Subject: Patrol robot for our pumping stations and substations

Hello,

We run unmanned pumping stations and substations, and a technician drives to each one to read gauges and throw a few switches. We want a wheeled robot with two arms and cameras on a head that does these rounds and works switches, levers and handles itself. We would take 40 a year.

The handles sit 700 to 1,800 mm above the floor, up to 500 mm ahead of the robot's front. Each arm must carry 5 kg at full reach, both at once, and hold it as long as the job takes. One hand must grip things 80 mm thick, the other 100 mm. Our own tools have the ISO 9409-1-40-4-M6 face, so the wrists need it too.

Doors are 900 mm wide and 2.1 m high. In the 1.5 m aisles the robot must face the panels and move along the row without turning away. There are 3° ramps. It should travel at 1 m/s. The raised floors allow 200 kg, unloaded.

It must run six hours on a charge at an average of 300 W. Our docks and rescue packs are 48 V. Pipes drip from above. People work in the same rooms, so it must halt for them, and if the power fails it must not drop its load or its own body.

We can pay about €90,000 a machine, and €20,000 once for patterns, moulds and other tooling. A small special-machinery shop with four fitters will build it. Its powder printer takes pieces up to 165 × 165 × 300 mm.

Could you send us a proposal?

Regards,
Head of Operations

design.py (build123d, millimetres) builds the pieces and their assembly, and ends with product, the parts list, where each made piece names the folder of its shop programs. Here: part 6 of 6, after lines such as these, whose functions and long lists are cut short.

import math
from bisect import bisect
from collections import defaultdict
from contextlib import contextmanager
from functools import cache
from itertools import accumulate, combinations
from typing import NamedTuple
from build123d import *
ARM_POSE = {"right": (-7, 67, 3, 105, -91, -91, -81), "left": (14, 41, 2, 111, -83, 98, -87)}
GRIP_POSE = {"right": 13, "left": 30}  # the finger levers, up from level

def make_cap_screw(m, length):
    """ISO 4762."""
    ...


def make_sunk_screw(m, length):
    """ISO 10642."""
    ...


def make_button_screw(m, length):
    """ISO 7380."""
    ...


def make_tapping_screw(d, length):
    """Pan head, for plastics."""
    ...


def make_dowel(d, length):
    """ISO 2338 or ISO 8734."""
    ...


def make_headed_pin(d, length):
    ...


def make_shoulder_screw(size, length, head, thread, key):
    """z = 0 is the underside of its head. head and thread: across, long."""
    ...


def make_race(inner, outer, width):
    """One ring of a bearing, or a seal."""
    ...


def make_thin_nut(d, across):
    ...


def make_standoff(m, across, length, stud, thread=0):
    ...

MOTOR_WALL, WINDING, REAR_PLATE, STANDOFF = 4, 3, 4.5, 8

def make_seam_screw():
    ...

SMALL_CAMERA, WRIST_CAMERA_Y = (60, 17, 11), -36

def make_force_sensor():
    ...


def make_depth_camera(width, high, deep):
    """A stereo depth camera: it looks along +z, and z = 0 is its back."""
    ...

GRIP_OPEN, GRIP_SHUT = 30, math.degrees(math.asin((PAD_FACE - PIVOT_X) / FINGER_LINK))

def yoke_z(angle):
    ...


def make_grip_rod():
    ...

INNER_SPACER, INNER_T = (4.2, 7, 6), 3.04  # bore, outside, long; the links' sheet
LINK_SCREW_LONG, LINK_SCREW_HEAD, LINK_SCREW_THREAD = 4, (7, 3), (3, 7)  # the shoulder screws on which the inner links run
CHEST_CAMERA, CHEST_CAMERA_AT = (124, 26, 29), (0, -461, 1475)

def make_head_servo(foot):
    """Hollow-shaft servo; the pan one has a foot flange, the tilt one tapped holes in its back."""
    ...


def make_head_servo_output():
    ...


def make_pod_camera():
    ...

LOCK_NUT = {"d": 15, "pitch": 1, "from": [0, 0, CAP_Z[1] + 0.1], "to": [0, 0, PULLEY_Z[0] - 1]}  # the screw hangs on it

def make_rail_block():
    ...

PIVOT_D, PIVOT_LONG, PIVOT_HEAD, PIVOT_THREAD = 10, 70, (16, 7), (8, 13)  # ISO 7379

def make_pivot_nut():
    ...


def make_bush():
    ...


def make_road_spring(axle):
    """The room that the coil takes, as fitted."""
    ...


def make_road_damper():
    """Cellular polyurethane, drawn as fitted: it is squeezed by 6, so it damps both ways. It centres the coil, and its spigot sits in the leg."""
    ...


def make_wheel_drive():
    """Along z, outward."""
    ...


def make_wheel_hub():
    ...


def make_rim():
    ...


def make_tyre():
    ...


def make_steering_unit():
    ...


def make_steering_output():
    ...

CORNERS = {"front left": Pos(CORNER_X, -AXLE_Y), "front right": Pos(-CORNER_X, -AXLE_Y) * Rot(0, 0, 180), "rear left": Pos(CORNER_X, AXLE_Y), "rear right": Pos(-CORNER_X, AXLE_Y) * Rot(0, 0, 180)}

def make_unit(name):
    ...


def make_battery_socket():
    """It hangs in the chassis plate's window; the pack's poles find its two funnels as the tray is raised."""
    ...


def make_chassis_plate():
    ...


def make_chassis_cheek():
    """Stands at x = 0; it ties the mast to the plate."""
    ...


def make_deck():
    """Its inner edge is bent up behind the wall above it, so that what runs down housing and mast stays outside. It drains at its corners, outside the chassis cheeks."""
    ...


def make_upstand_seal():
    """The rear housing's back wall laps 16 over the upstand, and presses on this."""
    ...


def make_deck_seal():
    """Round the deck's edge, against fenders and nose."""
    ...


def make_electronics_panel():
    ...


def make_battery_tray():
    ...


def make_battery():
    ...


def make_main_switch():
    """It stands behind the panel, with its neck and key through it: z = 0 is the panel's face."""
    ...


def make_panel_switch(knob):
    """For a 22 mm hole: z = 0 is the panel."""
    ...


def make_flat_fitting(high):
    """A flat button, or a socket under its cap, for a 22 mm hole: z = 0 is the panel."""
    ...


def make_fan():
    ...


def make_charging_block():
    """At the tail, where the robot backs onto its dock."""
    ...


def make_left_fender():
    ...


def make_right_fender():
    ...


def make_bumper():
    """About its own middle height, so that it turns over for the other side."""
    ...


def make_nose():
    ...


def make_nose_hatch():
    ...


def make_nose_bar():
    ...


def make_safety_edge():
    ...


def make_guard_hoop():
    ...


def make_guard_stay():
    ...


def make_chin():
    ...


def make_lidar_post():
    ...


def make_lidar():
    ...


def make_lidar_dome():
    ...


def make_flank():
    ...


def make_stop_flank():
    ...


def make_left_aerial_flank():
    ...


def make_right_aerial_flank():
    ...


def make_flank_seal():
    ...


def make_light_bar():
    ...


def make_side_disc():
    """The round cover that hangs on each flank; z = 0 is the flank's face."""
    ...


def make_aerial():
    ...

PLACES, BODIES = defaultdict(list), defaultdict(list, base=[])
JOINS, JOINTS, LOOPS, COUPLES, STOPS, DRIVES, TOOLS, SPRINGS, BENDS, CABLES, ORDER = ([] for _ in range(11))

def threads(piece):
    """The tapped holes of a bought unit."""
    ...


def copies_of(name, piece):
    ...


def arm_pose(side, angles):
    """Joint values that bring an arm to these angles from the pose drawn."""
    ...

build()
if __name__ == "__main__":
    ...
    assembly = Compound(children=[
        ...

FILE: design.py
        *copies_of("Front spring", make_road_spring("Front")),  # Front spring
        *copies_of("Rear spring", make_road_spring("Rear")),  # Rear spring
        *copies_of("Road damper", make_road_damper()),  # Road damper
        *copies_of("Pivot bush", make_bush()),  # Pivot bush
        *copies_of("Pivot screw", make_shoulder_screw(PIVOT_D, PIVOT_LONG, PIVOT_HEAD, PIVOT_THREAD, 5)),  # Pivot screw
        *copies_of("Pivot nut", make_pivot_nut()),  # Pivot nut
        *copies_of("Wheel drive", make_wheel_drive()),  # Wheel drive
        *copies_of("Wheel hub", make_wheel_hub()),  # Wheel hub
        *copies_of("Rim", make_rim()),  # Rim
        *copies_of("Tyre", make_tyre()),  # Tyre
        *copies_of("Steering unit", make_steering_unit()),  # Steering unit
        *copies_of("Steering output", make_steering_output()),  # Steering output
        *copies_of("Chassis plate", make_chassis_plate()),  # Chassis plate
        *copies_of("Chassis cheek", make_chassis_cheek()),  # Chassis cheek
        *copies_of("Deck", make_deck()),  # Deck
        *copies_of("Deck seal", make_deck_seal()),  # Deck seal
        *copies_of("Upstand seal", make_upstand_seal()),  # Upstand seal
        *copies_of("Electronics panel", make_electronics_panel()),  # Electronics panel
        *copies_of("Battery tray", make_battery_tray()),  # Battery tray
        *copies_of("Battery", make_battery()),  # Battery
        *copies_of("Battery socket", make_battery_socket()),  # Battery socket
        *copies_of("Main fuse", make_unit("Main fuse")),  # Main fuse
        *copies_of("Drive contactor", make_unit("Drive contactor")),  # Drive contactor
        *copies_of("Second contactor", make_unit("Second contactor")),  # Second contactor
        *copies_of("Arm contactor", make_unit("Arm contactor")),  # Arm contactor
        *copies_of("Second arm contactor", make_unit("Second arm contactor")),  # Second arm contactor
        *copies_of("Pre-charge unit", make_unit("Pre-charge unit")),  # Pre-charge unit
        *copies_of("Bus terminals", make_unit("Bus terminals")),  # Bus terminals
        *copies_of("Converter 24", make_unit("Converter 24")),  # Converter 24
        *copies_of("Converter 12", make_unit("Converter 12")),  # Converter 12
        *copies_of("Brake clamp", make_unit("Brake clamp")),  # Brake clamp
        *copies_of("Tilt sensor", make_unit("Tilt sensor")),  # Tilt sensor
        *copies_of("Lift drive", make_unit("Lift drive")),  # Lift drive
        *copies_of("Safety relay", make_unit("Safety relay")),  # Safety relay
        *copies_of("Sonar monitor", make_unit("Sonar monitor")),  # Sonar monitor
        *copies_of("Motion controller", make_unit("Motion controller")),  # Motion controller
        *copies_of("Radio router", make_unit("Radio router")),  # Radio router
        *copies_of("Vision computer", make_unit("Vision computer")),  # Vision computer
        *copies_of("Stop button", make_panel_switch(40)),  # Stop button
        *copies_of("Release button", make_flat_fitting(6)),  # Release button
        *copies_of("Rescue socket", make_flat_fitting(14)),  # Rescue socket
        *copies_of("Main switch", make_main_switch()),  # Main switch
        *copies_of("Switch nut", make_thin_nut(22, 28)),  # Switch nut
        *copies_of("Aerial nut", make_thin_nut(16, 20)),  # Aerial nut
        *copies_of("Aerial", make_aerial()),  # Aerial
        *copies_of("Fan", make_fan()),  # Fan
        *copies_of("Charging block", make_charging_block()),  # Charging block
        *copies_of("Left fender", make_left_fender()),  # Left fender
        *copies_of("Right fender", make_right_fender()),  # Right fender
        *copies_of("Bumper", make_bumper()),  # Bumper
        *copies_of("Nose", make_nose()),  # Nose
        *copies_of("Nose bar", make_nose_bar()),  # Nose bar
        *copies_of("Nose hatch", make_nose_hatch()),  # Nose hatch
        *copies_of("Safety edge", make_safety_edge()),  # Safety edge
        *copies_of("Chin", make_chin()),  # Chin
        *copies_of("Flank", make_flank()),  # Flank
        *copies_of("Stop flank", make_stop_flank()),  # Stop flank
        *copies_of("Left aerial flank", make_left_aerial_flank()),  # Left aerial flank
        *copies_of("Right aerial flank", make_right_aerial_flank()),  # Right aerial flank
        *copies_of("Flank seal", make_flank_seal()),  # Flank seal
        *copies_of("Side disc", make_side_disc()),  # Side disc
        *copies_of("Lidar post", make_lidar_post()),  # Lidar post
        *copies_of("Guard hoop", make_guard_hoop()),  # Guard hoop
        *copies_of("Guard stay", make_guard_stay()),  # Guard stay
        *copies_of("Lidar", make_lidar()),  # Lidar
        *copies_of("Lidar dome", make_lidar_dome()),  # Lidar dome
        *copies_of("Light bar", make_light_bar()),  # Light bar
        *copies_of("Button screw M2.5x5", make_button_screw(2.5, 5)),  # Button screw M2.5x5
        *copies_of("Button screw M4x10", make_button_screw(4, 10)),  # Button screw M4x10
        *copies_of("Button screw M4x12", make_button_screw(4, 12)),  # Button screw M4x12
        *copies_of("Button screw M4x16", make_button_screw(4, 16)),  # Button screw M4x16
        *copies_of("Button screw M4x20", make_button_screw(4, 20)),  # Button screw M4x20
        *copies_of("Button screw M4x25", make_button_screw(4, 25)),  # Button screw M4x25
        *copies_of("Button screw M4x8", make_button_screw(4, 8)),  # Button screw M4x8
        *copies_of("Button screw M5x12", make_button_screw(5, 12)),  # Button screw M5x12
        *copies_of("Button screw M5x16", make_button_screw(5, 16)),  # Button screw M5x16
        *copies_of("Button screw M5x35", make_button_screw(5, 35)),  # Button screw M5x35
        *copies_of("Button screw M6x12", make_button_screw(6, 12)),  # Button screw M6x12
        *copies_of("Cap screw M10x25", make_cap_screw(10, 25)),  # Cap screw M10x25
        *copies_of("Cap screw M2.5x6", make_cap_screw(2.5, 6)),  # Cap screw M2.5x6
        *copies_of("Cap screw M3x10", make_cap_screw(3, 10)),  # Cap screw M3x10
        *copies_of("Cap screw M3x20", make_cap_screw(3, 20)),  # Cap screw M3x20
        *copies_of("Cap screw M3x6", make_cap_screw(3, 6)),  # Cap screw M3x6
        *copies_of("Cap screw M3x65", make_cap_screw(3, 65)),  # Cap screw M3x65
        *copies_of("Cap screw M3x8", make_cap_screw(3, 8)),  # Cap screw M3x8
        *copies_of("Cap screw M4x10", make_cap_screw(4, 10)),  # Cap screw M4x10
        *copies_of("Cap screw M4x12", make_cap_screw(4, 12)),  # Cap screw M4x12
        *copies_of("Cap screw M4x20", make_cap_screw(4, 20)),  # Cap screw M4x20
        *copies_of("Cap screw M4x45", make_cap_screw(4, 45)),  # Cap screw M4x45
        *copies_of("Cap screw M4x8", make_cap_screw(4, 8)),  # Cap screw M4x8
        *copies_of("Cap screw M5x12", make_cap_screw(5, 12)),  # Cap screw M5x12
        *copies_of("Cap screw M5x16", make_cap_screw(5, 16)),  # Cap screw M5x16
        *copies_of("Cap screw M5x20", make_cap_screw(5, 20)),  # Cap screw M5x20
        *copies_of("Cap screw M5x30", make_cap_screw(5, 30)),  # Cap screw M5x30
        *copies_of("Cap screw M6x10", make_cap_screw(6, 10)),  # Cap screw M6x10
        *copies_of("Cap screw M6x16", make_cap_screw(6, 16)),  # Cap screw M6x16
        *copies_of("Cap screw M6x20", make_cap_screw(6, 20)),  # Cap screw M6x20
        *copies_of("Cap screw M6x40", make_cap_screw(6, 40)),  # Cap screw M6x40
        *copies_of("Cap screw M8x35", make_cap_screw(8, 35)),  # Cap screw M8x35
        *copies_of("Dowel 2x12", make_dowel(2, 12)),  # Dowel 2x12
        *copies_of("Dowel 3x14", make_dowel(3, 14)),  # Dowel 3x14
        *copies_of("Dowel 3x8", make_dowel(3, 8)),  # Dowel 3x8
        *copies_of("Dowel 4x12", make_dowel(4, 12)),  # Dowel 4x12
        *copies_of("Dowel 4x16", make_dowel(4, 16)),  # Dowel 4x16
        *copies_of("Dowel 4x20", make_dowel(4, 20)),  # Dowel 4x20
        *copies_of("Dowel 4x28", make_dowel(4, 28)),  # Dowel 4x28
        *copies_of("Dowel 4x40", make_dowel(4, 40)),  # Dowel 4x40
        *copies_of("Headed pin 3x20", make_headed_pin(3, 20)),  # Headed pin 3x20
        *copies_of("Headed pin 3x30", make_headed_pin(3, 30)),  # Headed pin 3x30
        *copies_of("Headed pin 4x30", make_headed_pin(4, 30)),  # Headed pin 4x30
        *copies_of("Link spacer", make_race(*INNER_SPACER)),  # Link spacer
        *copies_of("Pin 6x12", make_dowel(6, 12)),  # Pin 6x12
        *copies_of("Sunk screw M3x8", make_seam_screw()),  # Sunk screw M3x8
        *copies_of("Sunk screw M3x12", make_sunk_screw(3, 12)),  # Sunk screw M3x12
        *copies_of("Sunk screw M3x35", make_sunk_screw(3, 35)),  # Sunk screw M3x35
        *copies_of("Sunk screw M3x40", make_sunk_screw(3, 40)),  # Sunk screw M3x40
        *copies_of("Sunk screw M3x45", make_sunk_screw(3, 45)),  # Sunk screw M3x45
        *copies_of("Sunk screw M4x10", make_sunk_screw(4, 10)),  # Sunk screw M4x10
        *copies_of("Sunk screw M4x16", make_sunk_screw(4, 16)),  # Sunk screw M4x16
        *copies_of("Tapping screw 2.9x13", make_tapping_screw(2.9, 13)),  # Tapping screw 2.9x13
        *copies_of("Tapping screw 2.9x22", make_tapping_screw(2.9, 22)),  # Tapping screw 2.9x22
        *copies_of("Tapping screw 2.9x9.5", make_tapping_screw(2.9, 9.5)),  # Tapping screw 2.9x9.5
        *copies_of("Tapping screw 4.2x13", make_tapping_screw(4.2, 13)),  # Tapping screw 4.2x13
        *copies_of("Tapping screw 4.2x16", make_tapping_screw(4.2, 16)),  # Tapping screw 4.2x16
        *copies_of("Tapping screw 4.2x19", make_tapping_screw(4.2, 19)),  # Tapping screw 4.2x19
        *copies_of("Tapping screw 4.2x22", make_tapping_screw(4.2, 22)),  # Tapping screw 4.2x22
        *copies_of("Tapping screw 4.2x38", make_tapping_screw(4.2, 38)),  # Tapping screw 4.2x38
        *copies_of("Tapping screw 4.2x9.5", make_tapping_screw(4.2, 9.5)),  # Tapping screw 4.2x9.5
    ])

    steering = lambda front, rear: {f"{name} steer": front if name.startswith("front") else rear for name in CORNERS}
    grips = lambda angle: {f"{side} grip": round(yoke_z(angle) - yoke_z(GRIP_POSE[side]), 2) for side in ARM_POSE}
    product = {
        "name": "Wheeled dual-arm patrol and operation robot",
        "yearly": 40,
        "pieces": {
            "Gear housing 20": {"folder": "gear_housing_20", "material": "aluminium 7075-T6", "finish": "aluminium"},
            "Output flange 20": {"folder": "output_flange_20", "material": "aluminium 7075-T6", "finish": "aluminium"},
            "Cup clamp 20": {"folder": "cup_clamp_20", "material": "stainless steel 303", "finish": "stainless steel"},
            "Motor housing 20": {"folder": "motor_housing_20", "material": "aluminium 7075-T6", "finish": "aluminium"},
            "Rear plate 20": {"folder": "rear_plate_20", "material": "mild steel S235", "finish": "nickel"},
            "Rotor shaft 20": {"folder": "rotor_shaft_20", "material": "stainless steel 303", "finish": "stainless steel"},
            "Cable tube 20": {"folder": "cable_tube_20", "material": "stainless steel 303", "finish": "stainless steel"},
            "Joint board 20": {"folder": "joint_board_20", "material": "FR4", "finish": "green"},
            "Ear cap 20": {"folder": "ear_cap_20", "material": "acetal (POM)", "finish": "black plastic"},
            "Circular spline 20": {"bought": "strain wave reducer, full-length high-torque cup set 20 with a hollow plug, 160 to 1, 64 N m average, 120 repeated peak", "material": "cast iron", "finish": "grey steel", "grams": 130},
            "Flexspline 20": {"bought": "strain wave reducer, full-length high-torque cup set 20 with a hollow plug, 160 to 1, 64 N m average, 120 repeated peak", "material": "alloy steel", "finish": "bright steel", "grams": 56},
            "Wave generator 20": {"bought": "strain wave reducer, full-length high-torque cup set 20 with a hollow plug, 160 to 1, 64 N m average, 120 repeated peak", "material": "bearing steel", "finish": "bright steel", "grams": 70},
            "Stator 20": {"bought": "frameless torque motor 60 x 12, bore 33, 48 V, 0.6 N m", "material": "silicon steel and copper", "finish": "copper", "grams": 160},
            "Magnet rotor 20": {"bought": "frameless torque motor 60 x 12, bore 33, 48 V, 0.6 N m", "material": "steel ring with neodymium magnets", "finish": "nickel", "grams": 48},
            "Cap ring 20": {"bought": "ORING 53x1.5"},
            "Output bearing outer ring 20": {"bought": "sealed crossed roller bearing with bolt holes in both rings for a size 20 strain wave set, 18 x 73 x 11, rollers on 48, static 9 kN", "material": "bearing steel", "finish": "bright steel", "grams": 140},
            "Output bearing inner ring 20": {"bought": "sealed crossed roller bearing with bolt holes in both rings for a size 20 strain wave set, 18 x 73 x 11, rollers on 48, static 9 kN", "material": "bearing steel", "finish": "bright steel", "grams": 75},
            "Seam ring 20": {"bought": "flat silicone band 7.5 x 1, stretched 4% to 80.4", "material": "silicone", "finish": "black rubber", "grams": 2},
            "Gear housing 17": {"folder": "gear_housing_17", "material": "aluminium 7075-T6", "finish": "aluminium"},
            "Output flange 17": {"folder": "output_flange_17", "material": "aluminium 7075-T6", "finish": "aluminium"},
            "Cup clamp 17": {"folder": "cup_clamp_17", "material": "stainless steel 303", "finish": "stainless steel"},
            "Motor housing 17": {"folder": "motor_housing_17", "material": "aluminium 7075-T6", "finish": "aluminium"},
            "Rear plate 17": {"folder": "rear_plate_17", "material": "mild steel S235", "finish": "nickel"},
            "Rotor shaft 17": {"folder": "rotor_shaft_17", "material": "stainless steel 303", "finish": "stainless steel"},
            "Cable tube 17": {"folder": "cable_tube_17", "material": "stainless steel 303", "finish": "stainless steel"},
            "Joint board 17": {"folder": "joint_board_17", "material": "FR4", "finish": "green"},
            "Ear cap 17": {"folder": "ear_cap_17", "material": "acetal (POM)", "finish": "black plastic"},
            "Circular spline 17": {"bought": "strain wave reducer, full-length high-torque cup set 17 with a hollow plug, 120 to 1, 51 N m average, 70 repeated peak", "material": "cast iron", "finish": "grey steel", "grams": 68},
            "Flexspline 17": {"bought": "strain wave reducer, full-length high-torque cup set 17 with a hollow plug, 120 to 1, 51 N m average, 70 repeated peak", "material": "alloy steel", "finish": "bright steel", "grams": 30},
            "Wave generator 17": {"bought": "strain wave reducer, full-length high-torque cup set 17 with a hollow plug, 120 to 1, 51 N m average, 70 repeated peak", "material": "bearing steel", "finish": "bright steel", "grams": 42},
            "Stator 17": {"bought": "frameless torque motor 50 x 14, bore 26, 48 V, 0.42 N m", "material": "silicon steel and copper", "finish": "copper", "grams": 120},
            "Magnet rotor 17": {"bought": "frameless torque motor 50 x 14, bore 26, 48 V, 0.42 N m", "material": "steel ring with neodymium magnets", "finish": "nickel", "grams": 38},
            "Cap ring 17": {"bought": "ORING 45x1.5"},
            "Output bearing outer ring 17": {"bought": "sealed crossed roller bearing with bolt holes in both rings for a size 17 strain wave set, 13 x 63 x 10, rollers on 41.5, static 8 kN", "material": "bearing steel", "finish": "bright steel", "grams": 85},
            "Output bearing inner ring 17": {"bought": "sealed crossed roller bearing with bolt holes in both rings for a size 17 strain wave set, 13 x 63 x 10, rollers on 41.5, static 8 kN", "material": "bearing steel", "finish": "bright steel", "grams": 55},
            "Seam ring 17": {"bought": "flat silicone band 7.5 x 1, stretched 4% to 70.4", "material": "silicone", "finish": "black rubber", "grams": 2},
            "Gear housing 14": {"folder": "gear_housing_14", "material": "aluminium 7075-T6", "finish": "aluminium"},
            "Output flange 14": {"folder": "output_flange_14", "material": "aluminium 7075-T6", "finish": "aluminium"},
            "Cup clamp 14": {"folder": "cup_clamp_14", "material": "stainless steel 303", "finish": "stainless steel"},
            "Motor housing 14": {"folder": "motor_housing_14", "material": "aluminium 7075-T6", "finish": "aluminium"},
            "Rear plate 14": {"folder": "rear_plate_14", "material": "mild steel S235", "finish": "nickel"},
            "Rotor shaft 14": {"folder": "rotor_shaft_14", "material": "stainless steel 303", "finish": "stainless steel"},
            "Cable tube 14": {"folder": "cable_tube_14", "material": "stainless steel 303", "finish": "stainless steel"},
            "Joint board 14": {"folder": "joint_board_14", "material": "FR4", "finish": "green"},
            "Ear cap 14": {"folder": "ear_cap_14", "material": "acetal (POM)", "finish": "black plastic"},
            "Circular spline 14": {"bought": "strain wave reducer, full-length high-torque cup set 14 with a hollow plug, 100 to 1, 14 N m average, 36 repeated peak", "material": "cast iron", "finish": "grey steel", "grams": 45},
            "Flexspline 14": {"bought": "strain wave reducer, full-length high-torque cup set 14 with a hollow plug, 100 to 1, 14 N m average, 36 repeated peak", "material": "alloy steel", "finish": "bright steel", "grams": 18},
            "Wave generator 14": {"bought": "strain wave reducer, full-length high-torque cup set 14 with a hollow plug, 100 to 1, 14 N m average, 36 repeated peak", "material": "bearing steel", "finish": "bright steel", "grams": 24},
            "Stator 14": {"bought": "frameless torque motor 40 x 10, bore 17, 48 V, 0.19 N m", "material": "silicon steel and copper", "finish": "copper", "grams": 66},
            "Magnet rotor 14": {"bought": "frameless torque motor 40 x 10, bore 17, 48 V, 0.19 N m", "material": "steel ring with neodymium magnets", "finish": "nickel", "grams": 18},
            "Cap ring 14": {"bought": "ORING 39x1.5"},
            "Output bearing outer ring 14": {"bought": "sealed crossed roller bearing with bolt holes in both rings for a size 14 strain wave set, 9 x 53 x 8, rollers on 33, static 4 kN", "material": "bearing steel", "finish": "bright steel", "grams": 52},
            "Output bearing inner ring 14": {"bought": "sealed crossed roller bearing with bolt holes in both rings for a size 14 strain wave set, 9 x 53 x 8, rollers on 33, static 4 kN", "material": "bearing steel", "finish": "bright steel", "grams": 27},
            "Seam ring 14": {"bought": "flat silicone band 7.5 x 1, stretched 4% to 60.4", "material": "silicone", "finish": "black rubber", "grams": 2},
            "Brake armature": {"folder": "brake_armature", "material": "steel DC01", "finish": "nickel"},
            "Brake disc": {"folder": "brake_disc", "material": "phenolic laminate", "finish": "brown plastic"},
            "Brake cover": {"folder": "brake_cover", "material": "stainless steel 304", "finish": "stainless steel"},
            "Brake hub": {"folder": "brake_hub", "material": "stainless steel 303", "finish": "stainless steel"},
            "Brake coil": {"bought": "self-bonded coil 37.7 x 28.3 x 3.7, 700 turns of 0.125, 100 ohm, 48 V for 0.1 s and then held at 10 V, 1 W", "material": "copper", "finish": "copper", "grams": 8},
            "Brake spring 60": {"bought": "crest-to-crest wave spring with shim ends for a 21 mm bore, 7 free, 60 N at 3.6", "material": "stainless spring steel 301", "finish": "stainless steel", "grams": 0.9},
            "Brake spring 35": {"bought": "crest-to-crest wave spring with shim ends for a 21 mm bore, 7 free, 35 N at 3.6", "material": "stainless spring steel 301", "finish": "stainless steel", "grams": 0.7},
            "Tube bearing outer ring": {"bought": "shielded ball bearing MR128, 8 x 12 x 3.5", "material": "bearing steel", "finish": "bright steel", "grams": 0.7},
            "Tube bearing inner ring": {"bought": "shielded ball bearing MR128, 8 x 12 x 3.5", "material": "bearing steel", "finish": "bright steel", "grams": 0.4},
            "Loom plug": {"bought": "latching cable plug and socket, keyed: two poles of 20 A, two signal poles and a 50 ohm coax", "material": "PPS and copper", "finish": "black plastic", "grams": 4},
            "Rotor bearing outer ring": {"bought": "BEARING 6801"},
            "Rotor bearing inner ring": {"bought": "BEARING 6801"},
            "Tube seal": {"bought": "shaft seal 8 x 12 x 3, NBR", "material": "rubber NBR", "finish": "black rubber", "grams": 0.4},
            "Lead bush": {"bought": "cable bush 4 x 2.8 x 3.5", "material": "PA6", "finish": "black plastic", "grams": 0.03},
            "Cable bush": {"bought": "cable bush 8 x 6 x 4", "material": "PA6", "finish": "black plastic", "grams": 0.1},
            "Eye bush": {"bought": "bell-mouthed cable bush 10 x 6 x 2.8", "material": "PA6", "finish": "black plastic", "grams": 0.15},
            "Board standoff": {"bought": "hexagon standoff M2.5 x 8, stud 10", "material": "brass", "finish": "nickel", "grams": 1.2, "threads": [{"male": True, "d": 2.5, "pitch": 0.45, "from": [0, 0, 0], "to": [0, 0, -10]}, *threads(make_standoff(2.5, 4.5, STANDOFF, 10))]},
            "Code disc": {"bought": "reflective code disc for an optical encoder, 625 lines and an index, 26 x 19 x 0.7", "material": "aluminium", "finish": "aluminium", "grams": 0.5},
            "Output encoder ring": {"bought": "two-pole magnet ring for an encoder, 17.5 x 7.5 x 1.5", "material": "bonded neodymium", "finish": "dark grey steel", "grams": 1.8},
            "Shoulder link": {"folder": "shoulder_link", "material": "aluminium A356", "finish": "#ece4d8 paint"},
            "Upper arm": {"folder": "upper_arm", "material": "aluminium A356", "finish": "#ece4d8 paint"},
            "Elbow link": {"folder": "elbow_link", "material": "aluminium A356", "finish": "#ece4d8 paint"},
            "Forearm": {"folder": "forearm", "material": "aluminium A356", "finish": "#ece4d8 paint"},
            "Wrist link": {"folder": "wrist_link", "material": "aluminium A356", "finish": "#ece4d8 paint"},
            "Hand link": {"folder": "hand_link", "material": "aluminium A356", "finish": "#ece4d8 paint"},
            "Arm root": {"folder": "arm_root", "material": "aluminium 6061-T6", "finish": "#c9cbcf anodised aluminium"},
            "Tool flange": {"folder": "tool_flange", "material": "aluminium 6061-T6", "finish": "#c9cbcf anodised aluminium"},
            "Right adapter": {"folder": "right_adapter", "material": "aluminium 6061-T6", "finish": "#c9cbcf anodised aluminium"},
            "Left adapter": {"folder": "left_adapter", "material": "aluminium 6061-T6", "finish": "#c9cbcf anodised aluminium"},
            "Switch hook": {"folder": "switch_hook", "material": "aluminium 6061-T6", "finish": "#c9cbcf anodised aluminium"},
            "Force sensor": {"bought": "six-axis force sensor 62 x 34, 500 N, 15 N m, 48 V, CAN", "material": "aluminium", "finish": "#c9cbcf anodised aluminium", "grams": 210, "threads": threads(make_force_sensor())},
            "Wrist plug": {"bought": "angled coaxial plug with its panel socket, 8 mm", "material": "brass", "finish": "nickel", "grams": 14},
            "Right camera hood": {"folder": "right_camera_hood", "material": "PA12", "finish": "#cfcfca paint"},
            "Left camera hood": {"folder": "left_camera_hood", "material": "PA12", "finish": "#cfcfca paint"},
            "Hood lid": {"folder": "hood_lid", "material": "PA12", "finish": "#3a3634 paint"},
            "Small depth camera": {"bought": "stereo depth camera 60 x 17 x 11, 5 V 2 W", "material": "aluminium", "finish": "aluminium", "grams": 20, "threads": threads(make_depth_camera(*SMALL_CAMERA))},
            "Small camera glass": {"bought": "stereo depth camera 60 x 17 x 11, 5 V 2 W", "material": "glass", "finish": "black plastic", "grams": 2},
            "Gripper front": {"folder": "gripper_front", "material": "aluminium 7075-T6", "finish": "#2f333a anodised aluminium"},
            "Gripper back": {"folder": "gripper_back", "material": "aluminium 7075-T6", "finish": "#2f333a anodised aluminium"},
            "Finger crank": {"folder": "finger_crank", "material": "aluminium 7075-T6", "finish": "#2f333a anodised aluminium"},
            "Finger link": {"folder": "finger_link", "material": "aluminium 7075-T6", "finish": "#2f333a anodised aluminium"},
            "Finger": {"folder": "finger", "material": "aluminium 7075-T6", "finish": "#c9cbcf anodised aluminium"},
            "Yoke": {"folder": "yoke", "material": "aluminium 7075-T6", "finish": "#2f333a anodised aluminium"},
            "Palm front": {"folder": "palm_front", "material": "aluminium 7075-T6", "finish": "#2f333a anodised aluminium"},
            "Palm back": {"folder": "palm_back", "material": "aluminium 7075-T6", "finish": "#2f333a anodised aluminium"},
            "Knuckle": {"folder": "knuckle", "material": "aluminium 7075-T6", "finish": "#2f333a anodised aluminium"},
            "Outer link": {"folder": "outer_link", "material": "aluminium 7075-T6", "finish": "#2f333a anodised aluminium"},
            "Inner link": {"folder": "inner_link", "material": "aluminium 6061-T6", "finish": "#2f333a anodised aluminium"},
            "Link screw": {"bought": "shoulder screw 4 x 4, M3", "material": "stainless steel", "finish": "bright steel", "grams": 1.6, "threads": [{"male": True, "d": 3, "pitch": 0.5, "from": [0, 0, -LINK_SCREW_LONG], "to": [0, 0, -LINK_SCREW_LONG - LINK_SCREW_THREAD[1]]}]},
            "Fingertip": {"folder": "fingertip", "material": "aluminium 7075-T6", "finish": "#c9cbcf anodised aluminium"},
            "Side block": {"folder": "side_block", "material": "aluminium 6061-T6", "finish": "#2f333a anodised aluminium"},
            "Side peg": {"folder": "side_peg", "material": "acetal (POM)", "finish": "#e6dfd2 plastic"},
            "Finger pad": {"folder": "finger_pad", "material": "rubber NBR", "finish": "black rubber"},
            "Grip actuator": {"bought": "micro linear actuator 48 V 25 W, 23 mm, 500 N, self-locking, with its drive", "material": "aluminium", "finish": "black plastic", "grams": 85},
            "Grip rod": {"bought": "micro linear actuator 48 V 25 W, 23 mm, 500 N, self-locking, with its drive", "material": "stainless steel", "finish": "stainless steel", "grams": 15, "threads": threads(make_grip_rod())},
            "Web": {"folder": "web", "material": "aluminium 6061-T6", "finish": "#232426 anodised aluminium"},
            "Cable duct": {"folder": "cable_duct", "material": "PA12", "finish": "black plastic"},
            "Beam": {"folder": "beam", "material": "aluminium 6061-T6", "finish": "#e2dedb anodised aluminium"},
            "Neck plate": {"folder": "neck_plate", "material": "aluminium 6061-T6", "finish": "#c9cbcf anodised aluminium"},
            "Back plate": {"folder": "back_plate", "material": "aluminium 6061-T6", "finish": "#232426 anodised aluminium"},
            "Bulkhead": {"folder": "bulkhead", "material": "aluminium 6061-T6", "finish": "aluminium"},
            "Torso board": {"folder": "torso_board", "material": "FR4", "finish": "green"},
            "Left chest": {"folder": "left_chest", "material": "PA12", "finish": "#ece4d8 paint"},
            "Right chest": {"folder": "right_chest", "material": "PA12", "finish": "#ece4d8 paint"},
            "Collar": {"folder": "collar", "material": "PA12", "finish": "#26272a paint"},
            "Neck guard": {"folder": "neck_guard", "material": "PA12", "finish": "#26272a paint"},
            "Throat": {"folder": "throat", "material": "PA12", "finish": "#dccfbf paint"},
            "Belly": {"folder": "belly", "material": "PA12", "finish": "#26272a paint"},
            "Waist trim": {"folder": "waist_trim", "material": "PA12", "finish": "#ece4d8 paint"},
            "Left upper back": {"folder": "left_upper_back", "material": "PA12", "finish": "#d6d3d2 paint"},
            "Right upper back": {"folder": "right_upper_back", "material": "PA12", "finish": "#d6d3d2 paint"},
            "Left lower back": {"folder": "left_lower_back", "material": "PA12", "finish": "#d6d3d2 paint"},
            "Right lower back": {"folder": "right_lower_back", "material": "PA12", "finish": "#d6d3d2 paint"},
            "Left shoulder seal": {"bought": "self-adhesive EPDM foam strip 7 x 1.5, laid as a T of 210 and 190, left", "material": "foam", "finish": "black rubber", "grams": 0.6},
            "Right shoulder seal": {"bought": "self-adhesive EPDM foam strip 7 x 1.5, laid as a T of 210 and 190, right", "material": "foam", "finish": "black rubber", "grams": 0.6},
            "Nape seal": {"bought": "self-adhesive EPDM foam strip 7.5 x 1.5, cut to 120", "material": "foam", "finish": "black rubber", "grams": 0.2},
            "Back plate seal": {"bought": "self-adhesive EPDM foam strip 12 x 1.5, cut to 124", "material": "foam", "finish": "black rubber", "grams": 0.2},
            "Shoulder bezel": {"folder": "shoulder_bezel", "material": "acetal (POM)", "finish": "black plastic"},
            "Neck": {"folder": "neck", "material": "aluminium 6061-T6", "finish": "#232426 anodised aluminium"},
            "Head base": {"folder": "head_base", "material": "aluminium 6061-T6", "finish": "#232426 anodised aluminium"},
            "Left head cheek": {"folder": "left_head_cheek", "material": "aluminium 6061-T6", "finish": "#232426 anodised aluminium"},
            "Right head cheek": {"folder": "right_head_cheek", "material": "aluminium 6061-T6", "finish": "#232426 anodised aluminium"},
            "Tilt shaft": {"folder": "tilt_shaft", "material": "aluminium 7075-T6", "finish": "aluminium"},
            "Face shell": {"folder": "face_shell", "material": "PA12", "finish": "#dccfbf paint"},
            "Nape shell": {"folder": "nape_shell", "material": "PA12", "finish": "#dccfbf paint"},
            "Camera pod": {"folder": "camera_pod", "material": "PA12", "finish": "#77624f paint"},
            "Thermal pod": {"folder": "thermal_pod", "material": "PA12", "finish": "#77624f paint"},
            "Pod lid": {"folder": "pod_lid", "material": "PA12", "finish": "#77624f paint"},
            "Pod gasket": {"folder": "pod_gasket", "material": "foam", "finish": "black rubber"},
            "Neck seal": {"bought": "V-ring for a 56 mm shaft, NBR", "material": "rubber NBR", "finish": "black rubber", "grams": 4},
            "Tilt seal": {"bought": "V-ring for a 17 mm shaft, NBR", "material": "rubber NBR", "finish": "black rubber", "grams": 0.4},
            "Pan servo": {"bought": "hollow-shaft servo actuator 48 V 30 W, 50 to 1, 4 N m, absolute encoder", "material": "aluminium", "finish": "#232426 anodised aluminium", "grams": 330},
            "Pan servo output": {"bought": "hollow-shaft servo actuator 48 V 30 W, 50 to 1, 4 N m, absolute encoder", "material": "steel", "finish": "steel", "grams": 65, "threads": threads(make_head_servo_output())},
            "Tilt servo": {"bought": "hollow-shaft servo actuator 48 V 20 W, 50 to 1, 3 N m, absolute encoder", "material": "aluminium", "finish": "#232426 anodised aluminium", "grams": 290, "threads": threads(make_head_servo(False))},
            "Tilt servo output": {"bought": "hollow-shaft servo actuator 48 V 20 W, 50 to 1, 3 N m, absolute encoder", "material": "steel", "finish": "steel", "grams": 65, "threads": threads(make_head_servo_output())},
            "Tilt bearing outer ring": {"bought": "BEARING 6803"},
            "Tilt bearing inner ring": {"bought": "BEARING 6803"},
            "Range sensor": {"bought": "laser range sensor 5 V 0.5 W", "material": "PC", "finish": "black plastic", "grams": 8},
            "Zoom camera": {"bought": "zoom block camera 12 V 4 W, 10x", "material": "aluminium", "finish": "black plastic", "grams": 130, "threads": threads(make_pod_camera())},
            "Thermal camera": {"bought": "thermal camera 12 V 3 W, 640 x 512", "material": "aluminium", "finish": "black plastic", "grams": 140, "threads": threads(make_pod_camera())},
            "Camera window": {"bought": "coated glass window 50 x 2", "material": "glass", "finish": "clear", "grams": 10},
            "Thermal window": {"bought": "germanium window 44 x 2", "material": "germanium", "finish": "#7f9aa0 steel", "grams": 16},
            "Pod lamp": {"bought": "LED lamp 12 V 3 W for a 12 mm hole", "material": "PC", "finish": "white plastic", "grams": 2},
            "Pod vent": {"bought": "membrane vent plug for a 10 mm hole, IP67", "material": "PA6", "finish": "black plastic", "grams": 1},
            "Sonar": {"bought": "safety ultrasonic sensor 12 V 0.5 W, 2.5 m, 70 degrees wide, for a 30 mm hole", "material": "ABS", "finish": "#8a8b8d plastic", "grams": 22},
            "Side sonar": {"bought": "flat safety ultrasonic sensor 12 V 0.5 W, 2.5 m, 100 degrees wide, with a plug", "material": "ABS", "finish": "black plastic", "grams": 12},
            "Wiper motor": {"bought": "micro servo actuator 12 V 2 W, 0.1 N m, with a shaft seal, IP67", "material": "PA6", "finish": "black plastic", "grams": 18},
            "Wiper shaft": {"bought": "micro servo actuator 12 V 2 W, 0.1 N m, with a shaft seal, IP67", "material": "stainless steel", "finish": "steel", "grams": 1.5},
            "Wiper arm": {"bought": "sprung camera wiper arm 73 with its blade, 0.5 N", "material": "stainless spring steel 301", "finish": "stainless steel", "grams": 5},
            "Wiper blade": {"bought": "sprung camera wiper arm 73 with its blade, 0.5 N", "material": "silicone", "finish": "black rubber", "grams": 0.6},
            "Wide depth camera": {"bought": "stereo depth camera 124 x 26 x 29, 5 V 3 W", "material": "aluminium", "finish": "aluminium", "grams": 110, "threads": threads(make_depth_camera(*CHEST_CAMERA))},
            "Wide camera glass": {"bought": "stereo depth camera 124 x 26 x 29, 5 V 3 W", "material": "glass", "finish": "black plastic", "grams": 6},
            "Mast foot": {"folder": "mast_foot", "material": "aluminium 6061-T6", "finish": "aluminium"},
            "Mast shim": {"bought": "laminated shim 62 x 95, 2 mm peeled to suit in layers of 0.05", "material": "aluminium", "finish": "aluminium", "grams": 15},
            "Mast cap": {"folder": "mast_cap", "material": "aluminium 6061-T6", "finish": "aluminium"},
            "Motor plate": {"folder": "motor_plate", "material": "aluminium 6061-T6", "finish": "aluminium"},
            "Brake plate": {"folder": "brake_plate", "material": "aluminium 6061-T6", "finish": "aluminium"},
            "Screw brake": {"bought": "spring-applied brake 2 N m, 24 V 10 W, D bore 12, with an encoder", "material": "steel", "finish": "blackened steel", "grams": 340},
            "Screw brake hub": {"bought": "spring-applied brake 2 N m, 24 V 10 W, D bore 12, with an encoder", "material": "steel", "finish": "steel", "grams": 35},
            "Spine": {"folder": "spine", "material": "aluminium 6061-T6", "finish": "#232426 anodised aluminium"},
            "Carriage": {"folder": "carriage", "material": "aluminium 6061-T6", "finish": "#232426 anodised aluminium"},
            "Nut block": {"folder": "nut_block", "material": "aluminium 6061-T6", "finish": "#232426 anodised aluminium"},
            "Low block": {"folder": "low_block", "material": "aluminium 6061-T6", "finish": "#232426 anodised aluminium"},
            "Mast cover": {"folder": "mast_cover", "material": "aluminium 5052-H32", "finish": "#4c4846 paint"},
            "Cover stiffener": {"folder": "cover_stiffener", "material": "aluminium 6061-T6", "finish": "aluminium"},
            "Mast back": {"folder": "mast_back", "material": "aluminium 5052-H32", "finish": "#4c4846 paint"},
            "Mast lid": {"folder": "mast_lid", "material": "aluminium 5052-H32", "finish": "#4c4846 paint"},
            "Lid gasket": {"folder": "lid_gasket", "material": "foam", "finish": "black rubber"},
            "Lid plug": {"bought": "blind grommet for a 12 mm hole, 2 mm panel", "material": "rubber EPDM", "finish": "black rubber", "grams": 0.8},
            "Rear housing": {"folder": "rear_housing", "material": "aluminium 5052-H32", "finish": "#4c4846 paint"},
            "Roof seal": {"bought": "self-adhesive EPDM foam strip 12 x 3, cut to 272", "material": "foam", "finish": "black rubber", "grams": 2},
            "Roof corner": {"folder": "roof_corner", "material": "PA12", "finish": "#4c4846 paint"},
            "Fan hood": {"folder": "fan_hood", "material": "PA12", "finish": "#4c4846 paint"},
            "Rail": {"bought": "profile rail guide 20, rail 1150 with two blocks", "material": "bearing steel", "finish": "bright steel", "grams": 2500},
            "Rail block": {"bought": "profile rail guide 20, rail 1150 with two blocks", "material": "bearing steel", "finish": "bright steel", "grams": 300, "threads": threads(make_rail_block())},
            "Ball screw": {"bought": "ball screw 20 x 10, 1315 long, ends machined", "material": "hardened steel", "finish": "bright steel", "grams": 2840, "threads": [{"male": True, **LOCK_NUT}]},
            "Ball nut": {"bought": "ball screw 20 x 10, 1315 long, ends machined", "material": "hardened steel", "finish": "bright steel", "grams": 320},
            "Screw support": {"bought": "flanged support unit 15, paired angular-contact bearings with lock nut", "material": "steel", "finish": "blackened steel", "grams": 230},
            "Support sleeve": {"bought": "flanged support unit 15, paired angular-contact bearings with lock nut", "material": "bearing steel", "finish": "bright steel", "grams": 95, "threads": [{"male": False, **LOCK_NUT}]},
            "Wave washer": {"bought": "wave spring washer for a 32 mm bearing, 3 free, 60 N at 2", "material": "spring steel", "finish": "blackened steel", "grams": 0.6},
            "Low bearing outer ring": {"bought": "BEARING 6002"},
            "Low bearing inner ring": {"bought": "BEARING 6002"},
            "Buffer": {"bought": "rubber buffer 20 x 20, M6 stud", "material": "rubber NR", "finish": "black rubber", "grams": 12, "threads": [{"male": True, "d": 6, "pitch": 1, "from": [0, 0, 0], "to": [0, 0, -12]}]},
            "Lift servo": {"bought": "servo motor 48 V 400 W, 1.27 N m, 60 flange, brake, absolute encoder", "material": "aluminium, steel and copper", "finish": "black paint", "grams": 1650},
            "Lift servo shaft": {"bought": "servo motor 48 V 400 W, 1.27 N m, 60 flange, brake, absolute encoder", "material": "steel", "finish": "steel", "grams": 36},
            "Screw pulley": {"bought": "timing pulley HTD 3M, 48 teeth, without flanges, D bore 12", "material": "aluminium", "finish": "aluminium", "grams": 78},
            "Motor pulley": {"bought": "timing pulley HTD 3M, 24 teeth, D bore 14", "material": "steel", "finish": "steel", "grams": 38},
            "Lift belt": {"bought": "timing belt HTD 3M, 270 x 15", "material": "rubber CR", "finish": "black rubber", "grams": 10},
            "Limit switch": {"bought": "inductive limit switch M8 x 1, 4 mm on any metal, 24 V, normally closed", "material": "brass", "finish": "nickel", "grams": 12, "threads": [{"male": True, "d": 8, "pitch": 1, "from": [0, 0, -17], "to": [0, 0, 27]}]},
            "Limit switch nut": {"bought": "ISO4035 M8x1"},
            "Spine grommet": {"bought": "rubber grommet for a 25 mm hole, 25 x 19, 8 mm panel", "material": "rubber EPDM", "finish": "black rubber", "grams": 3},
            "Brush strip": {"bought": "self-adhesive brush strip 14 x 2, cut to 1194", "material": "PA6", "finish": "black plastic", "grams": 20},
            "Cover sill": {"folder": "cover_sill", "material": "PA12", "finish": "#4c4846 paint"},
            "Loop clamp": {"bought": "flat strain relief clamp for three cables of 6", "material": "PA6", "finish": "black plastic", "grams": 3},
            "Moving chain end": {"bought": "moving end bracket of an energy chain 25 x 15, with its comb", "material": "PA6", "finish": "black plastic", "grams": 7},
            "Fixed chain end": {"bought": "fixed end bracket of an energy chain 25 x 15, with its comb", "material": "PA6", "finish": "black plastic", "grams": 11},
            "Standoff M4x35": {"bought": "hexagon standoff M4 x 35, male and female", "material": "brass", "finish": "nickel", "grams": 11.1, "threads": [{"male": True, "d": 4, "pitch": 0.7, "from": [0, 0, 0], "to": [0, 0, -7]}, *threads(make_standoff(4, 7, 35, 7))]},
            "Standoff M4x80": {"bought": "hexagon standoff M4 x 80, male and female", "material": "brass", "finish": "nickel", "grams": 25.5, "threads": [{"male": True, "d": 4, "pitch": 0.7, "from": [0, 0, 0], "to": [0, 0, -7]}, *threads(make_standoff(4, 7, 80, 7))]},
            "Standoff M4x25": {"bought": "hexagon standoff M4 x 25, male and female", "material": "brass", "finish": "nickel", "grams": 8.0, "threads": [{"male": True, "d": 4, "pitch": 0.7, "from": [0, 0, 0], "to": [0, 0, -7]}, *threads(make_standoff(4, 7, 25, 7))]},
            "Standoff M3x8": {"bought": "hexagon standoff M3 x 8, male and female", "material": "brass", "finish": "nickel", "grams": 1.6, "threads": [{"male": True, "d": 3, "pitch": 0.5, "from": [0, 0, 0], "to": [0, 0, -6]}, *threads(make_standoff(3, 5.5, 8, 6, 5))]},

            "Leg": {"folder": "leg", "material": "aluminium 6061-T6", "finish": "#232426 anodised aluminium"},
            "Wishbone": {"folder": "wishbone", "material": "aluminium 6061-T6", "finish": "#232426 anodised aluminium"},
            "Hub carrier": {"folder": "hub_carrier", "material": "aluminium 6061-T6", "finish": "#232426 anodised aluminium"},
            "Front spring": {"folder": "front_spring", "material": "spring steel", "finish": "black paint"},
            "Rear spring": {"folder": "rear_spring", "material": "spring steel", "finish": "black paint"},
            "Road damper": {"bought": "cellular polyurethane damper 17 x 65 free", "material": "foam", "finish": "#c8a24a rubber", "grams": 6},
            "Pivot bush": {"bought": "flanged composite bush 10 x 12 x 9", "material": "steel and PTFE", "finish": "bronze", "grams": 3.5},
            "Pivot screw": {"bought": "shoulder screw ISO 7379 10 x 70, M8", "material": "alloy steel", "finish": "blackened steel", "grams": 58, "threads": [{"male": True, "d": 8, "pitch": 1.25, "from": [0, 0, -PIVOT_LONG], "to": [0, 0, -PIVOT_LONG - PIVOT_THREAD[1]]}]},
            "Pivot nut": {"bought": "self-locking flange nut M8, DIN 6926", "material": "steel", "finish": "blackened steel", "grams": 8, "threads": [{"male": False, "d": 8, "pitch": 1.25, "from": [0, 0, 0], "to": [0, 0, 9.4]}]},
            "Wheel drive": {"bought": "geared hub motor 48 V 250 W, 10 to 1, 20 N m, encoder, power-off brake of 12 N m at the wheel with a hand release and its switch, with its drive", "material": "aluminium, steel and copper", "finish": "black paint", "grams": 2700},
            "Wheel hub": {"bought": "geared hub motor 48 V 250 W, 10 to 1, 20 N m, encoder, power-off brake of 12 N m at the wheel with a hand release and its switch, with its drive", "material": "steel", "finish": "steel", "grams": 800, "threads": threads(make_wheel_hub())},
            "Rim": {"bought": "wheel 300 x 84, solid tyre on a cast rim", "material": "aluminium", "finish": "#232426 anodised aluminium", "grams": 1250},
            "Tyre": {"bought": "wheel 300 x 84, solid tyre on a cast rim", "material": "rubber NR", "finish": "#39393a rubber", "grams": 2300},
            "Steering unit": {"bought": "steering actuator 48 V 100 W, strain wave 50 to 1, 30 N m, hollow, crossed roller output, with its drive", "material": "aluminium, steel and copper", "finish": "black paint", "grams": 1700},
            "Steering output": {"bought": "steering actuator 48 V 100 W, strain wave 50 to 1, 30 N m, hollow, crossed roller output, with its drive", "material": "steel", "finish": "steel", "grams": 620, "threads": threads(make_steering_output())},
            "Chassis plate": {"folder": "chassis_plate", "material": "mild steel S235", "finish": "#26272a paint"},
            "Chassis cheek": {"folder": "chassis_cheek", "material": "mild steel S235", "finish": "#26272a paint"},
            "Deck": {"folder": "deck", "material": "aluminium 5052-H32", "finish": "#3a3a3c paint"},
            "Deck seal": {"bought": "self-adhesive EPDM foam strip 3 x 3, cut to 370", "material": "foam", "finish": "black rubber", "grams": 0.5},
            "Upstand seal": {"bought": "self-adhesive EPDM foam strip 12 x 3, cut to 268", "material": "foam", "finish": "black rubber", "grams": 1.5},
            "Electronics panel": {"folder": "electronics_panel", "material": "aluminium 6061-T6", "finish": "aluminium"},
            "Battery tray": {"folder": "battery_tray", "material": "aluminium 5052-H32", "finish": "#26272a paint"},
            "Battery": {"bought": "lithium battery 48 V 50 Ah with protection, thermistor, fuse and a touch-proof blind-mate plug, IP65", "material": "lithium cells in a steel case", "finish": "dark blue paint", "grams": 17500, "threads": threads(make_battery())},
            "Battery socket": {"bought": "floating blind-mate battery socket 48 V 120 A, touch-proof, with its protection's enable contact", "material": "PA6 and copper", "finish": "black plastic", "grams": 240},
            "Main fuse": {"bought": "fuse 80 A 58 V in its holder", "material": "aluminium", "finish": "dark grey paint", "grams": 70},
            "Drive contactor": {"bought": "contactor 48 V 100 A, 24 V coil, with supply studs and a mirror contact", "material": "aluminium", "finish": "dark grey paint", "grams": 380},
            "Second contactor": {"bought": "contactor 48 V 100 A, 24 V coil, with supply studs and a mirror contact, second channel", "material": "aluminium", "finish": "dark grey paint", "grams": 380},
            "Arm contactor": {"bought": "contactor 48 V 60 A, 24 V coil, with a mirror contact", "material": "aluminium", "finish": "dark grey paint", "grams": 320},
            "Second arm contactor": {"bought": "changeover contactor 48 V 60 A, 24 V coil, with a mirror contact and a 2 ohm discharge resistor", "material": "aluminium", "finish": "dark grey paint", "grams": 350},
            "Pre-charge unit": {"bought": "pre-charge switch 48 V, limited to 6 A, 24 V input", "material": "aluminium", "finish": "dark grey paint", "grams": 80},
            "Bus terminals": {"bought": "power distribution unit 48 V 100 A, 30 keyed sockets, a fuse for each branch, CAN hub", "material": "aluminium", "finish": "dark grey paint", "grams": 620},
            "Converter 24": {"bought": "DC converter 48 V to 24 V 240 W, fused", "material": "aluminium", "finish": "dark grey paint", "grams": 520},
            "Converter 12": {"bought": "DC converter 48 V to 12 V 120 W, fused", "material": "aluminium", "finish": "dark grey paint", "grams": 340},
            "Brake clamp": {"bought": "braking clamp 56 V 200 W with resistor", "material": "aluminium", "finish": "dark grey paint", "grams": 380},
            "Tilt sensor": {"bought": "inertial tilt sensor 24 V 1 W, CAN", "material": "aluminium", "finish": "dark grey paint", "grams": 60},
            "Lift drive": {"bought": "servo drive 48 V 15 A, CAN, two brake outputs, second encoder input, safe torque off", "material": "aluminium", "finish": "dark grey paint", "grams": 420},
            "Safety relay": {"bought": "programmable two-channel safety relay 24 V 5 W: instant and delayed outputs, feedback loops, voltage input, speed monitor on CAN, radio stop receiver", "material": "aluminium", "finish": "dark grey paint", "grams": 430},
            "Sonar monitor": {"bought": "two-channel evaluation unit for six safety sonars, 24 V 4 W, switched fields, PL d", "material": "aluminium", "finish": "dark grey paint", "grams": 220},
            "Motion controller": {"bought": "real-time motion controller 24 V 20 W", "material": "aluminium", "finish": "dark grey paint", "grams": 850},
            "Radio router": {"bought": "radio router with network switch 12 V 10 W", "material": "aluminium", "finish": "dark grey paint", "grams": 300},
            "Vision computer": {"bought": "vision computer 24 V 45 W with fan, CAN and powered camera ports", "material": "aluminium", "finish": "dark grey paint", "grams": 900},
            "Stop button": {"bought": "emergency stop 22 mm, two normally closed contacts, 24 V 6 A", "material": "PA6", "finish": "red plastic", "grams": 55, "threads": [{"male": True, "d": 22, "pitch": 1.5, "from": [0, 0, 0], "to": [0, 0, -12]}]},
            "Release button": {"bought": "push button 22 mm, two normally open contacts, 24 V 6 A, IP65", "material": "PA6", "finish": "yellow plastic", "grams": 45, "threads": [{"male": True, "d": 22, "pitch": 1.5, "from": [0, 0, 0], "to": [0, 0, -12]}]},
            "Rescue socket": {"bought": "panel socket 22 mm, 48 V 16 A, with cap, blocking diode and fuse, IP65", "material": "PA6 and copper", "finish": "black plastic", "grams": 45, "threads": [{"male": True, "d": 22, "pitch": 1.5, "from": [0, 0, 0], "to": [0, 0, -12]}]},
            "Main switch": {"bought": "battery isolator switch 48 V 150 A, two M8 studs, 22 mm neck, IP65", "material": "PA6 and copper", "finish": "black plastic", "grams": 170, "threads": [{"male": True, "d": 22, "pitch": 1.5, "from": [0, 0, 0], "to": [0, 0, 12]}]},
            "Switch nut": {"bought": "panel nut M22 x 1.5", "material": "PA6", "finish": "black plastic", "grams": 1.5, "threads": [{"male": False, "d": 22, "pitch": 1.5, "from": [0, 0, 0], "to": [0, 0, 4]}]},
            "Aerial nut": {"bought": "panel nut M16 x 1", "material": "brass", "finish": "nickel", "grams": 4.5, "threads": [{"male": False, "d": 16, "pitch": 1, "from": [0, 0, 0], "to": [0, 0, 4]}]},
            "Aerial": {"bought": "glass-fibre aerial 2.4 and 5 GHz, N bulkhead", "material": "glass fibre and brass", "finish": "#8e8e8c plastic", "grams": 130, "threads": [{"male": True, "d": 16, "pitch": 1, "from": [0, 0, -24], "to": [0, 0, -44]}]},
            "Fan": {"bought": "fan 80 x 25 with finger guard, 24 V 2 W", "material": "PBT", "finish": "black plastic", "grams": 80, "threads": threads(make_fan())},
            "Charging block": {"bought": "charging contact block 48 V 20 A, sprung pair, with blocking diode and 25 A fuse", "material": "PA6 and copper", "finish": "copper", "grams": 130, "threads": threads(make_charging_block())},
            "Left fender": {"folder": "left_fender", "material": "ASA", "finish": "#2b2b2d paint"},
            "Right fender": {"folder": "right_fender", "material": "ASA", "finish": "#2b2b2d paint"},
            "Bumper": {"folder": "bumper", "material": "PA12", "finish": "#2b2b2d paint"},
            "Nose": {"folder": "nose", "material": "PA12", "finish": "#2b2b2d paint"},
            "Nose bar": {"folder": "nose_bar", "material": "PA12", "finish": "#2b2b2d paint"},
            "Nose hatch": {"folder": "nose_hatch", "material": "PA12", "finish": "#2b2b2d paint"},
            "Safety edge": {"bought": "pressure-sensitive safety edge 136 x 22 x 13, 24 V, two channels", "material": "rubber EPDM", "finish": "#2b2b2d rubber", "grams": 28},
            "Chin": {"folder": "chin", "material": "PA12", "finish": "#2b2b2d paint"},
            "Flank": {"folder": "flank", "material": "PA12", "finish": "#2b2b2d paint"},
            "Stop flank": {"folder": "stop_flank", "material": "PA12", "finish": "#2b2b2d paint"},
            "Left aerial flank": {"folder": "left_aerial_flank", "material": "PA12", "finish": "#2b2b2d paint"},
            "Right aerial flank": {"folder": "right_aerial_flank", "material": "PA12", "finish": "#2b2b2d paint"},
            "Flank seal": {"bought": "self-adhesive EPDM foam strip 12 x 4, cut to 190", "material": "foam", "finish": "black rubber", "grams": 1.4},
            "Side disc": {"folder": "side_disc", "material": "PA12", "finish": "#2b2b2d paint"},
            "Lidar post": {"folder": "lidar_post", "material": "PA12", "finish": "grey plastic"},
            "Guard hoop": {"folder": "guard_hoop", "material": "mild steel S235", "finish": "#2b2b2d paint"},
            "Guard stay": {"folder": "guard_stay", "material": "mild steel S235", "finish": "#2b2b2d paint"},
            "Lidar": {"bought": "lidar 65 x 65, 12 V 7 W", "material": "aluminium", "finish": "#9a9ca0 anodised aluminium", "grams": 235, "threads": threads(make_lidar())},
            "Lidar dome": {"bought": "lidar 65 x 65, 12 V 7 W", "material": "PC", "finish": "#16264a plastic", "grams": 30},
            "Light bar": {"bought": "LED light bar 24 V 3 W, 148 x 14, ends turned down", "material": "PC", "finish": "#ff4a22 plastic", "grams": 9},
            "Button screw M2.5x5": {"bought": "ISO7380 M2.5x5", "finish": "blackened steel"},
            "Button screw M4x10": {"bought": "ISO7380 M4x10", "finish": "blackened steel"},
            "Button screw M4x12": {"bought": "ISO7380 M4x12", "finish": "blackened steel"},
            "Button screw M4x16": {"bought": "ISO7380 M4x16", "finish": "blackened steel"},
            "Button screw M4x20": {"bought": "ISO7380 M4x20", "finish": "blackened steel"},
            "Button screw M4x25": {"bought": "ISO7380 M4x25", "finish": "blackened steel"},
            "Button screw M4x8": {"bought": "ISO7380 M4x8", "finish": "blackened steel"},
            "Button screw M5x12": {"bought": "ISO7380 M5x12", "finish": "blackened steel"},
            "Button screw M5x16": {"bought": "ISO7380 M5x16", "finish": "blackened steel"},
            "Button screw M5x35": {"bought": "ISO7380 M5x35", "finish": "blackened steel"},
            "Button screw M6x12": {"bought": "ISO7380 M6x12", "finish": "blackened steel"},
            "Cap screw M10x25": {"bought": "ISO4762 M10x25"},
            "Cap screw M2.5x6": {"bought": "ISO4762 M2.5x6"},
            "Cap screw M3x10": {"bought": "ISO4762 M3x10"},
            "Cap screw M3x20": {"bought": "ISO4762 M3x20"},
            "Cap screw M3x6": {"bought": "ISO4762 M3x6"},
            "Cap screw M3x65": {"bought": "ISO4762 M3x65"},
            "Cap screw M3x8": {"bought": "ISO4762 M3x8"},
            "Cap screw M4x10": {"bought": "ISO4762 M4x10"},
            "Cap screw M4x12": {"bought": "ISO4762 M4x12"},
            "Cap screw M4x20": {"bought": "ISO4762 M4x20"},
            "Cap screw M4x45": {"bought": "ISO4762 M4x45"},
            "Cap screw M4x8": {"bought": "ISO4762 M4x8"},
            "Cap screw M5x12": {"bought": "ISO4762 M5x12"},
            "Cap screw M5x16": {"bought": "ISO4762 M5x16"},
            "Cap screw M5x20": {"bought": "ISO4762 M5x20"},
            "Cap screw M5x30": {"bought": "ISO4762 M5x30"},
            "Cap screw M6x10": {"bought": "ISO4762 M6x10"},
            "Cap screw M6x16": {"bought": "ISO4762 M6x16"},
            "Cap screw M6x20": {"bought": "ISO4762 M6x20"},
            "Cap screw M6x40": {"bought": "ISO4762 M6x40"},
            "Cap screw M8x35": {"bought": "ISO4762 M8x35"},
            "Dowel 2x12": {"bought": "hardened dowel pin 2 m6 x 12, steel, ISO 8734", "material": "hardened steel", "finish": "bright steel", "grams": 0.3},
            "Dowel 3x14": {"bought": "hardened dowel pin 3 m6 x 14, steel, ISO 8734", "material": "hardened steel", "finish": "bright steel", "grams": 0.8},
            "Dowel 3x8": {"bought": "hardened dowel pin 3 m6 x 8, steel, ISO 8734", "material": "hardened steel", "finish": "bright steel", "grams": 0.4},
            "Dowel 4x12": {"bought": "hardened dowel pin 4 m6 x 12, steel, ISO 8734", "material": "hardened steel", "finish": "bright steel", "grams": 1.2},
            "Dowel 4x16": {"bought": "hardened dowel pin 4 m6 x 16, steel, ISO 8734", "material": "hardened steel", "finish": "bright steel", "grams": 1.6},
            "Dowel 4x20": {"bought": "hardened dowel pin 4 m6 x 20, steel, ISO 8734", "material": "hardened steel", "finish": "bright steel", "grams": 2},
            "Dowel 4x28": {"bought": "hardened dowel pin 4 m6 x 28, steel, ISO 8734", "material": "hardened steel", "finish": "bright steel", "grams": 2.8},
            "Dowel 4x40": {"bought": "hardened dowel pin 4 m6 x 40, steel, ISO 8734", "material": "hardened steel", "finish": "bright steel", "grams": 3.9},
            "Headed pin 3x20": {"bought": "hardened headed pin 3 m6 x 20, steel", "material": "hardened steel", "finish": "bright steel", "grams": 1.4},
            "Headed pin 3x30": {"bought": "hardened headed pin 3 m6 x 30, steel", "material": "hardened steel", "finish": "bright steel", "grams": 1.9},
            "Headed pin 4x30": {"bought": "hardened headed pin 4 m6 x 30, steel", "material": "hardened steel", "finish": "bright steel", "grams": 3.5},
            "Link spacer": {"bought": "round spacer 4.2 x 7 x 6", "material": "aluminium", "finish": "#2f333a anodised aluminium", "grams": 0.4},
            "Pin 6x12": {"bought": "ISO2338 6x12"},
            "Sunk screw M3x8": {"bought": "countersunk screw M3 x 8, ISO 14581, class 8.8", "material": "alloy steel", "finish": "blackened steel", "grams": 0.5, "threads": [{"male": True, "d": 3, "pitch": 0.5, "from": [0, 0, -1.65], "to": [0, 0, -8]}]},
            "Sunk screw M3x12": {"bought": "ISO10642 M3x12"},
            "Sunk screw M3x35": {"bought": "ISO10642 M3x35"},
            "Sunk screw M3x40": {"bought": "ISO10642 M3x40"},
            "Sunk screw M3x45": {"bought": "ISO10642 M3x45"},
            "Sunk screw M4x10": {"bought": "ISO10642 M4x10"},
            "Sunk screw M4x16": {"bought": "ISO10642 M4x16"},
            "Tapping screw 2.9x13": {"bought": "TAPPING 2.9x13", "finish": "blackened steel"},
            "Tapping screw 2.9x22": {"bought": "TAPPING 2.9x22", "finish": "blackened steel"},
            "Tapping screw 2.9x9.5": {"bought": "TAPPING 2.9x9.5", "finish": "blackened steel"},
            "Tapping screw 4.2x13": {"bought": "TAPPING 4.2x13", "finish": "blackened steel"},
            "Tapping screw 4.2x16": {"bought": "TAPPING 4.2x16", "finish": "blackened steel"},
            "Tapping screw 4.2x19": {"bought": "TAPPING 4.2x19", "finish": "blackened steel"},
            "Tapping screw 4.2x22": {"bought": "TAPPING 4.2x22", "finish": "blackened steel"},
            "Tapping screw 4.2x38": {"bought": "TAPPING 4.2x38", "finish": "blackened steel"},
            "Tapping screw 4.2x9.5": {"bought": "TAPPING 4.2x9.5", "finish": "blackened steel"},
        },
        "bodies": BODIES, "joins": JOINS, "joints": JOINTS, "loops": LOOPS, "couples": COUPLES, "stops": STOPS,
        # At full stretch the 5 kg ask 66 N m of the left shoulder and 39 of its elbow (right: 64 and 37), and a level hand asks 21 of the wrist, 59% of its repeated peak; acceleration comes out of the peak.
        # An axis that has stood for a second closes its brake (88, 66 and 32 N m) and drops its current, so the 5 kg are held level for any time with no heat and no wear. Only moving counts toward the
        # rating: the wrist may move the level load for 25% of any five minutes, which keeps the reducer's cubic mean and the motor's heat within their 14 N m.
        "springs": SPRINGS, "bends": BENDS, "drives": DRIVES, "tools": TOOLS,
        "rolls": {"along": [0, -1, 0], "wheels": [[f"{name} wheel", f"Tyre-{k}"] for k, name in enumerate(CORNERS, 1)]},
        # Supply: the 48 V 50 Ah battery, through its blind-mate socket, feeds the 80 A fuse, the main switch and the first contactor's supply stud; its minus, and the charging block's, go to the bus terminals,
        #   which fuse each branch. The charging block's plus joins at the fuse, and the rescue socket ahead of the contactors.
        # 48 V drives, 75 A with all at their rating, behind both contactors: bus terminals -> four wheel drives (7 mm cables through the hollow steering outputs) and four steering units (6 mm), each with its own
        #   drive and encoder on CAN, the wheel drives with a brake output; lift drive -> lift servo with brake and encoder (8 mm), the screw's brake and encoder (4 mm) and both limit switches (3 mm);
        #   braking clamp; both arm contactors -> energy chain (two cores of 6 mm2, fused 50 A) -> torso board.
        # Torso board, 48 V 42 A -> pan and tilt servo (3 mm, 2 A), and to each arm a loom of two 1.5 mm2 cores (20 A; seven axes at their rating take 18) and a CAN pair. The loom runs past the joint boards,
        #   each of which taps it, drives its motor (2.4 mm) and brake coil (1.2 mm, 0.5 A) and reads code disc and magnet ring. Its end feeds force sensor and grip actuator. The range sensor hangs on the tilt servo's spare input.
        # 24 V 10 A, converter ahead of the contactors -> safety relay and, from it, the sonar monitor with its six sonars (3 mm); motion controller with the tilt sensor, fan, light bars and, with Ethernet and CAN
        #   in the chain's third cable, vision computer.
        # Vision computer's ports -> CAN to the torso board, both release buttons, chest camera (4 mm), each pod with its camera, lamp and wiper (3 mm, 12 V), each wrist camera (1.8 mm coax through the arm, then the wrist loop).
        # 12 V 10 A, converter ahead of the contactors -> router with both aerials and lidars. The chin cameras hang on the motion controller's USB.
        # Stop: two buttons, the radio stop, the sonar monitor and the safety edge -> safety relay. Its instant outputs, with no computer between, open both arm contactors and take the lift's torque off. The arms' rail
        #   is discharged and their brakes close within 0.05 s: a shoulder at full speed halts in about 15 degrees; with a load shoulder, elbow and wrist go down at 15 degrees a second at the most, and halt in about 7, 5 and 8. The wheels ramp down, watched by the relay; 1.6 s later, or at once
        #   if they leave the ramp, it opens both main contactors, and their brakes close.
        # Reset: all four mirror contacts must have closed. The first contactor then closes alone, and the bus must stay dead, which proves the pre-charge unit open; this bridges the second contactor only.
        #   The arm contactors close, the unit fills the drives' capacitors, and the second contactor closes.
        # People: the sonars, two at each end and one at each side, guard the way that it goes. Their field is 1.5 m at 1.2 m/s, where it halts in 1.08 with 0.15 s of delay, and 0.5 m at 0.3 m/s, where it halts in 0.14.
        #   A field is off only while it creeps up to a panel or the dock at 0.05 m/s; it then halts in 4 mm, of the safety edge's 13.
        # Rescue: each arm has a release button behind its shoulder. While that is held, one contact, through a pair in the chain's third cable, has the relay feed the arms through the pre-charge unit, and the other
        #   opens that arm's brakes alone; it sinks on shorted windings. With a flat or tripped battery, 48 V on the rescue socket does the same, and with no supply about 150 N at the stretched arm's gripper slips a brake.
        #   Each wheel's brake has a hand release, whose switch bars driving. The lift is wound by hand.
        # Lift: it stops on both brakes if the two encoders disagree, or if the load on it drops by 100 N on the way down; over its last 100 mm it creeps at 20 mm/s.
        "cables": CABLES,
        "order": ORDER,
        "show": [
            {"move": {"roll": 350, "head pan": 35, "head tilt": -15}, "seconds": 1.2},
            {"move": {"lift": -420, "head pan": 0, "head tilt": -30, **arm_pose("right", (30, 60, 40, 50, -40, -30, -20)), **arm_pose("left", (-30, 60, -40, 50, -130, 30, -150))}, "seconds": 1.8},
            {"move": grips(GRIP_SHUT + 8), "seconds": 0.6},
            {"move": {"right A7": 130, "left A7": 40, "wiper": -70}, "seconds": 0.8},
            {"move": {"lift": 0, "head tilt": 0, "wiper": 0, **steering(25, -25), **arm_pose("right", ARM_POSE["right"]), **arm_pose("left", ARM_POSE["left"])}, "seconds": 1.6},
        ],
        # Tipping, on its springs and with 5 kg in each gripper. The controller takes the limits from the pose, and the tilt sensor halts it at the slope allowed; slope and halt together ask the angle given.
        #   Lift down, arms folded: 1.2 m/s, 0.8 m/s2, 5 degrees of slope. That asks 9.6 degrees; a wheel lifts at 13.6, and it tips at 14.9.
        #   Lift up, grippers no further out than drawn: 0.3 m/s, 0.5 m/s2, 2 degrees. That asks 4.9; a wheel lifts at 10.1, and it tips at 11.1. It moves with 9 J, and 19 would topple it on that slope.
        #   An arm further out: wheels straight, 0.05 m/s, 0.5 m/s2, 2 degrees. That asks 4.9; a wheel lifts at 7.7, and it tips at 8.5.
        #   Sideways, or turning on the spot: only with the lift down and the arms folded, 0.3 m/s, 0.5 m/s2, 2 degrees. That asks 4.9; a wheel lifts at 6.8, and it tips at 11.5.
        # The tyres of an axle cannot meet: with both swung 100 degrees toward the same end they stay 10 apart. To go sideways both are steered the same way round.
        "spec": {"grams": 175000, "volts": 48, "watts": 300, "run_hours": 6},
    }
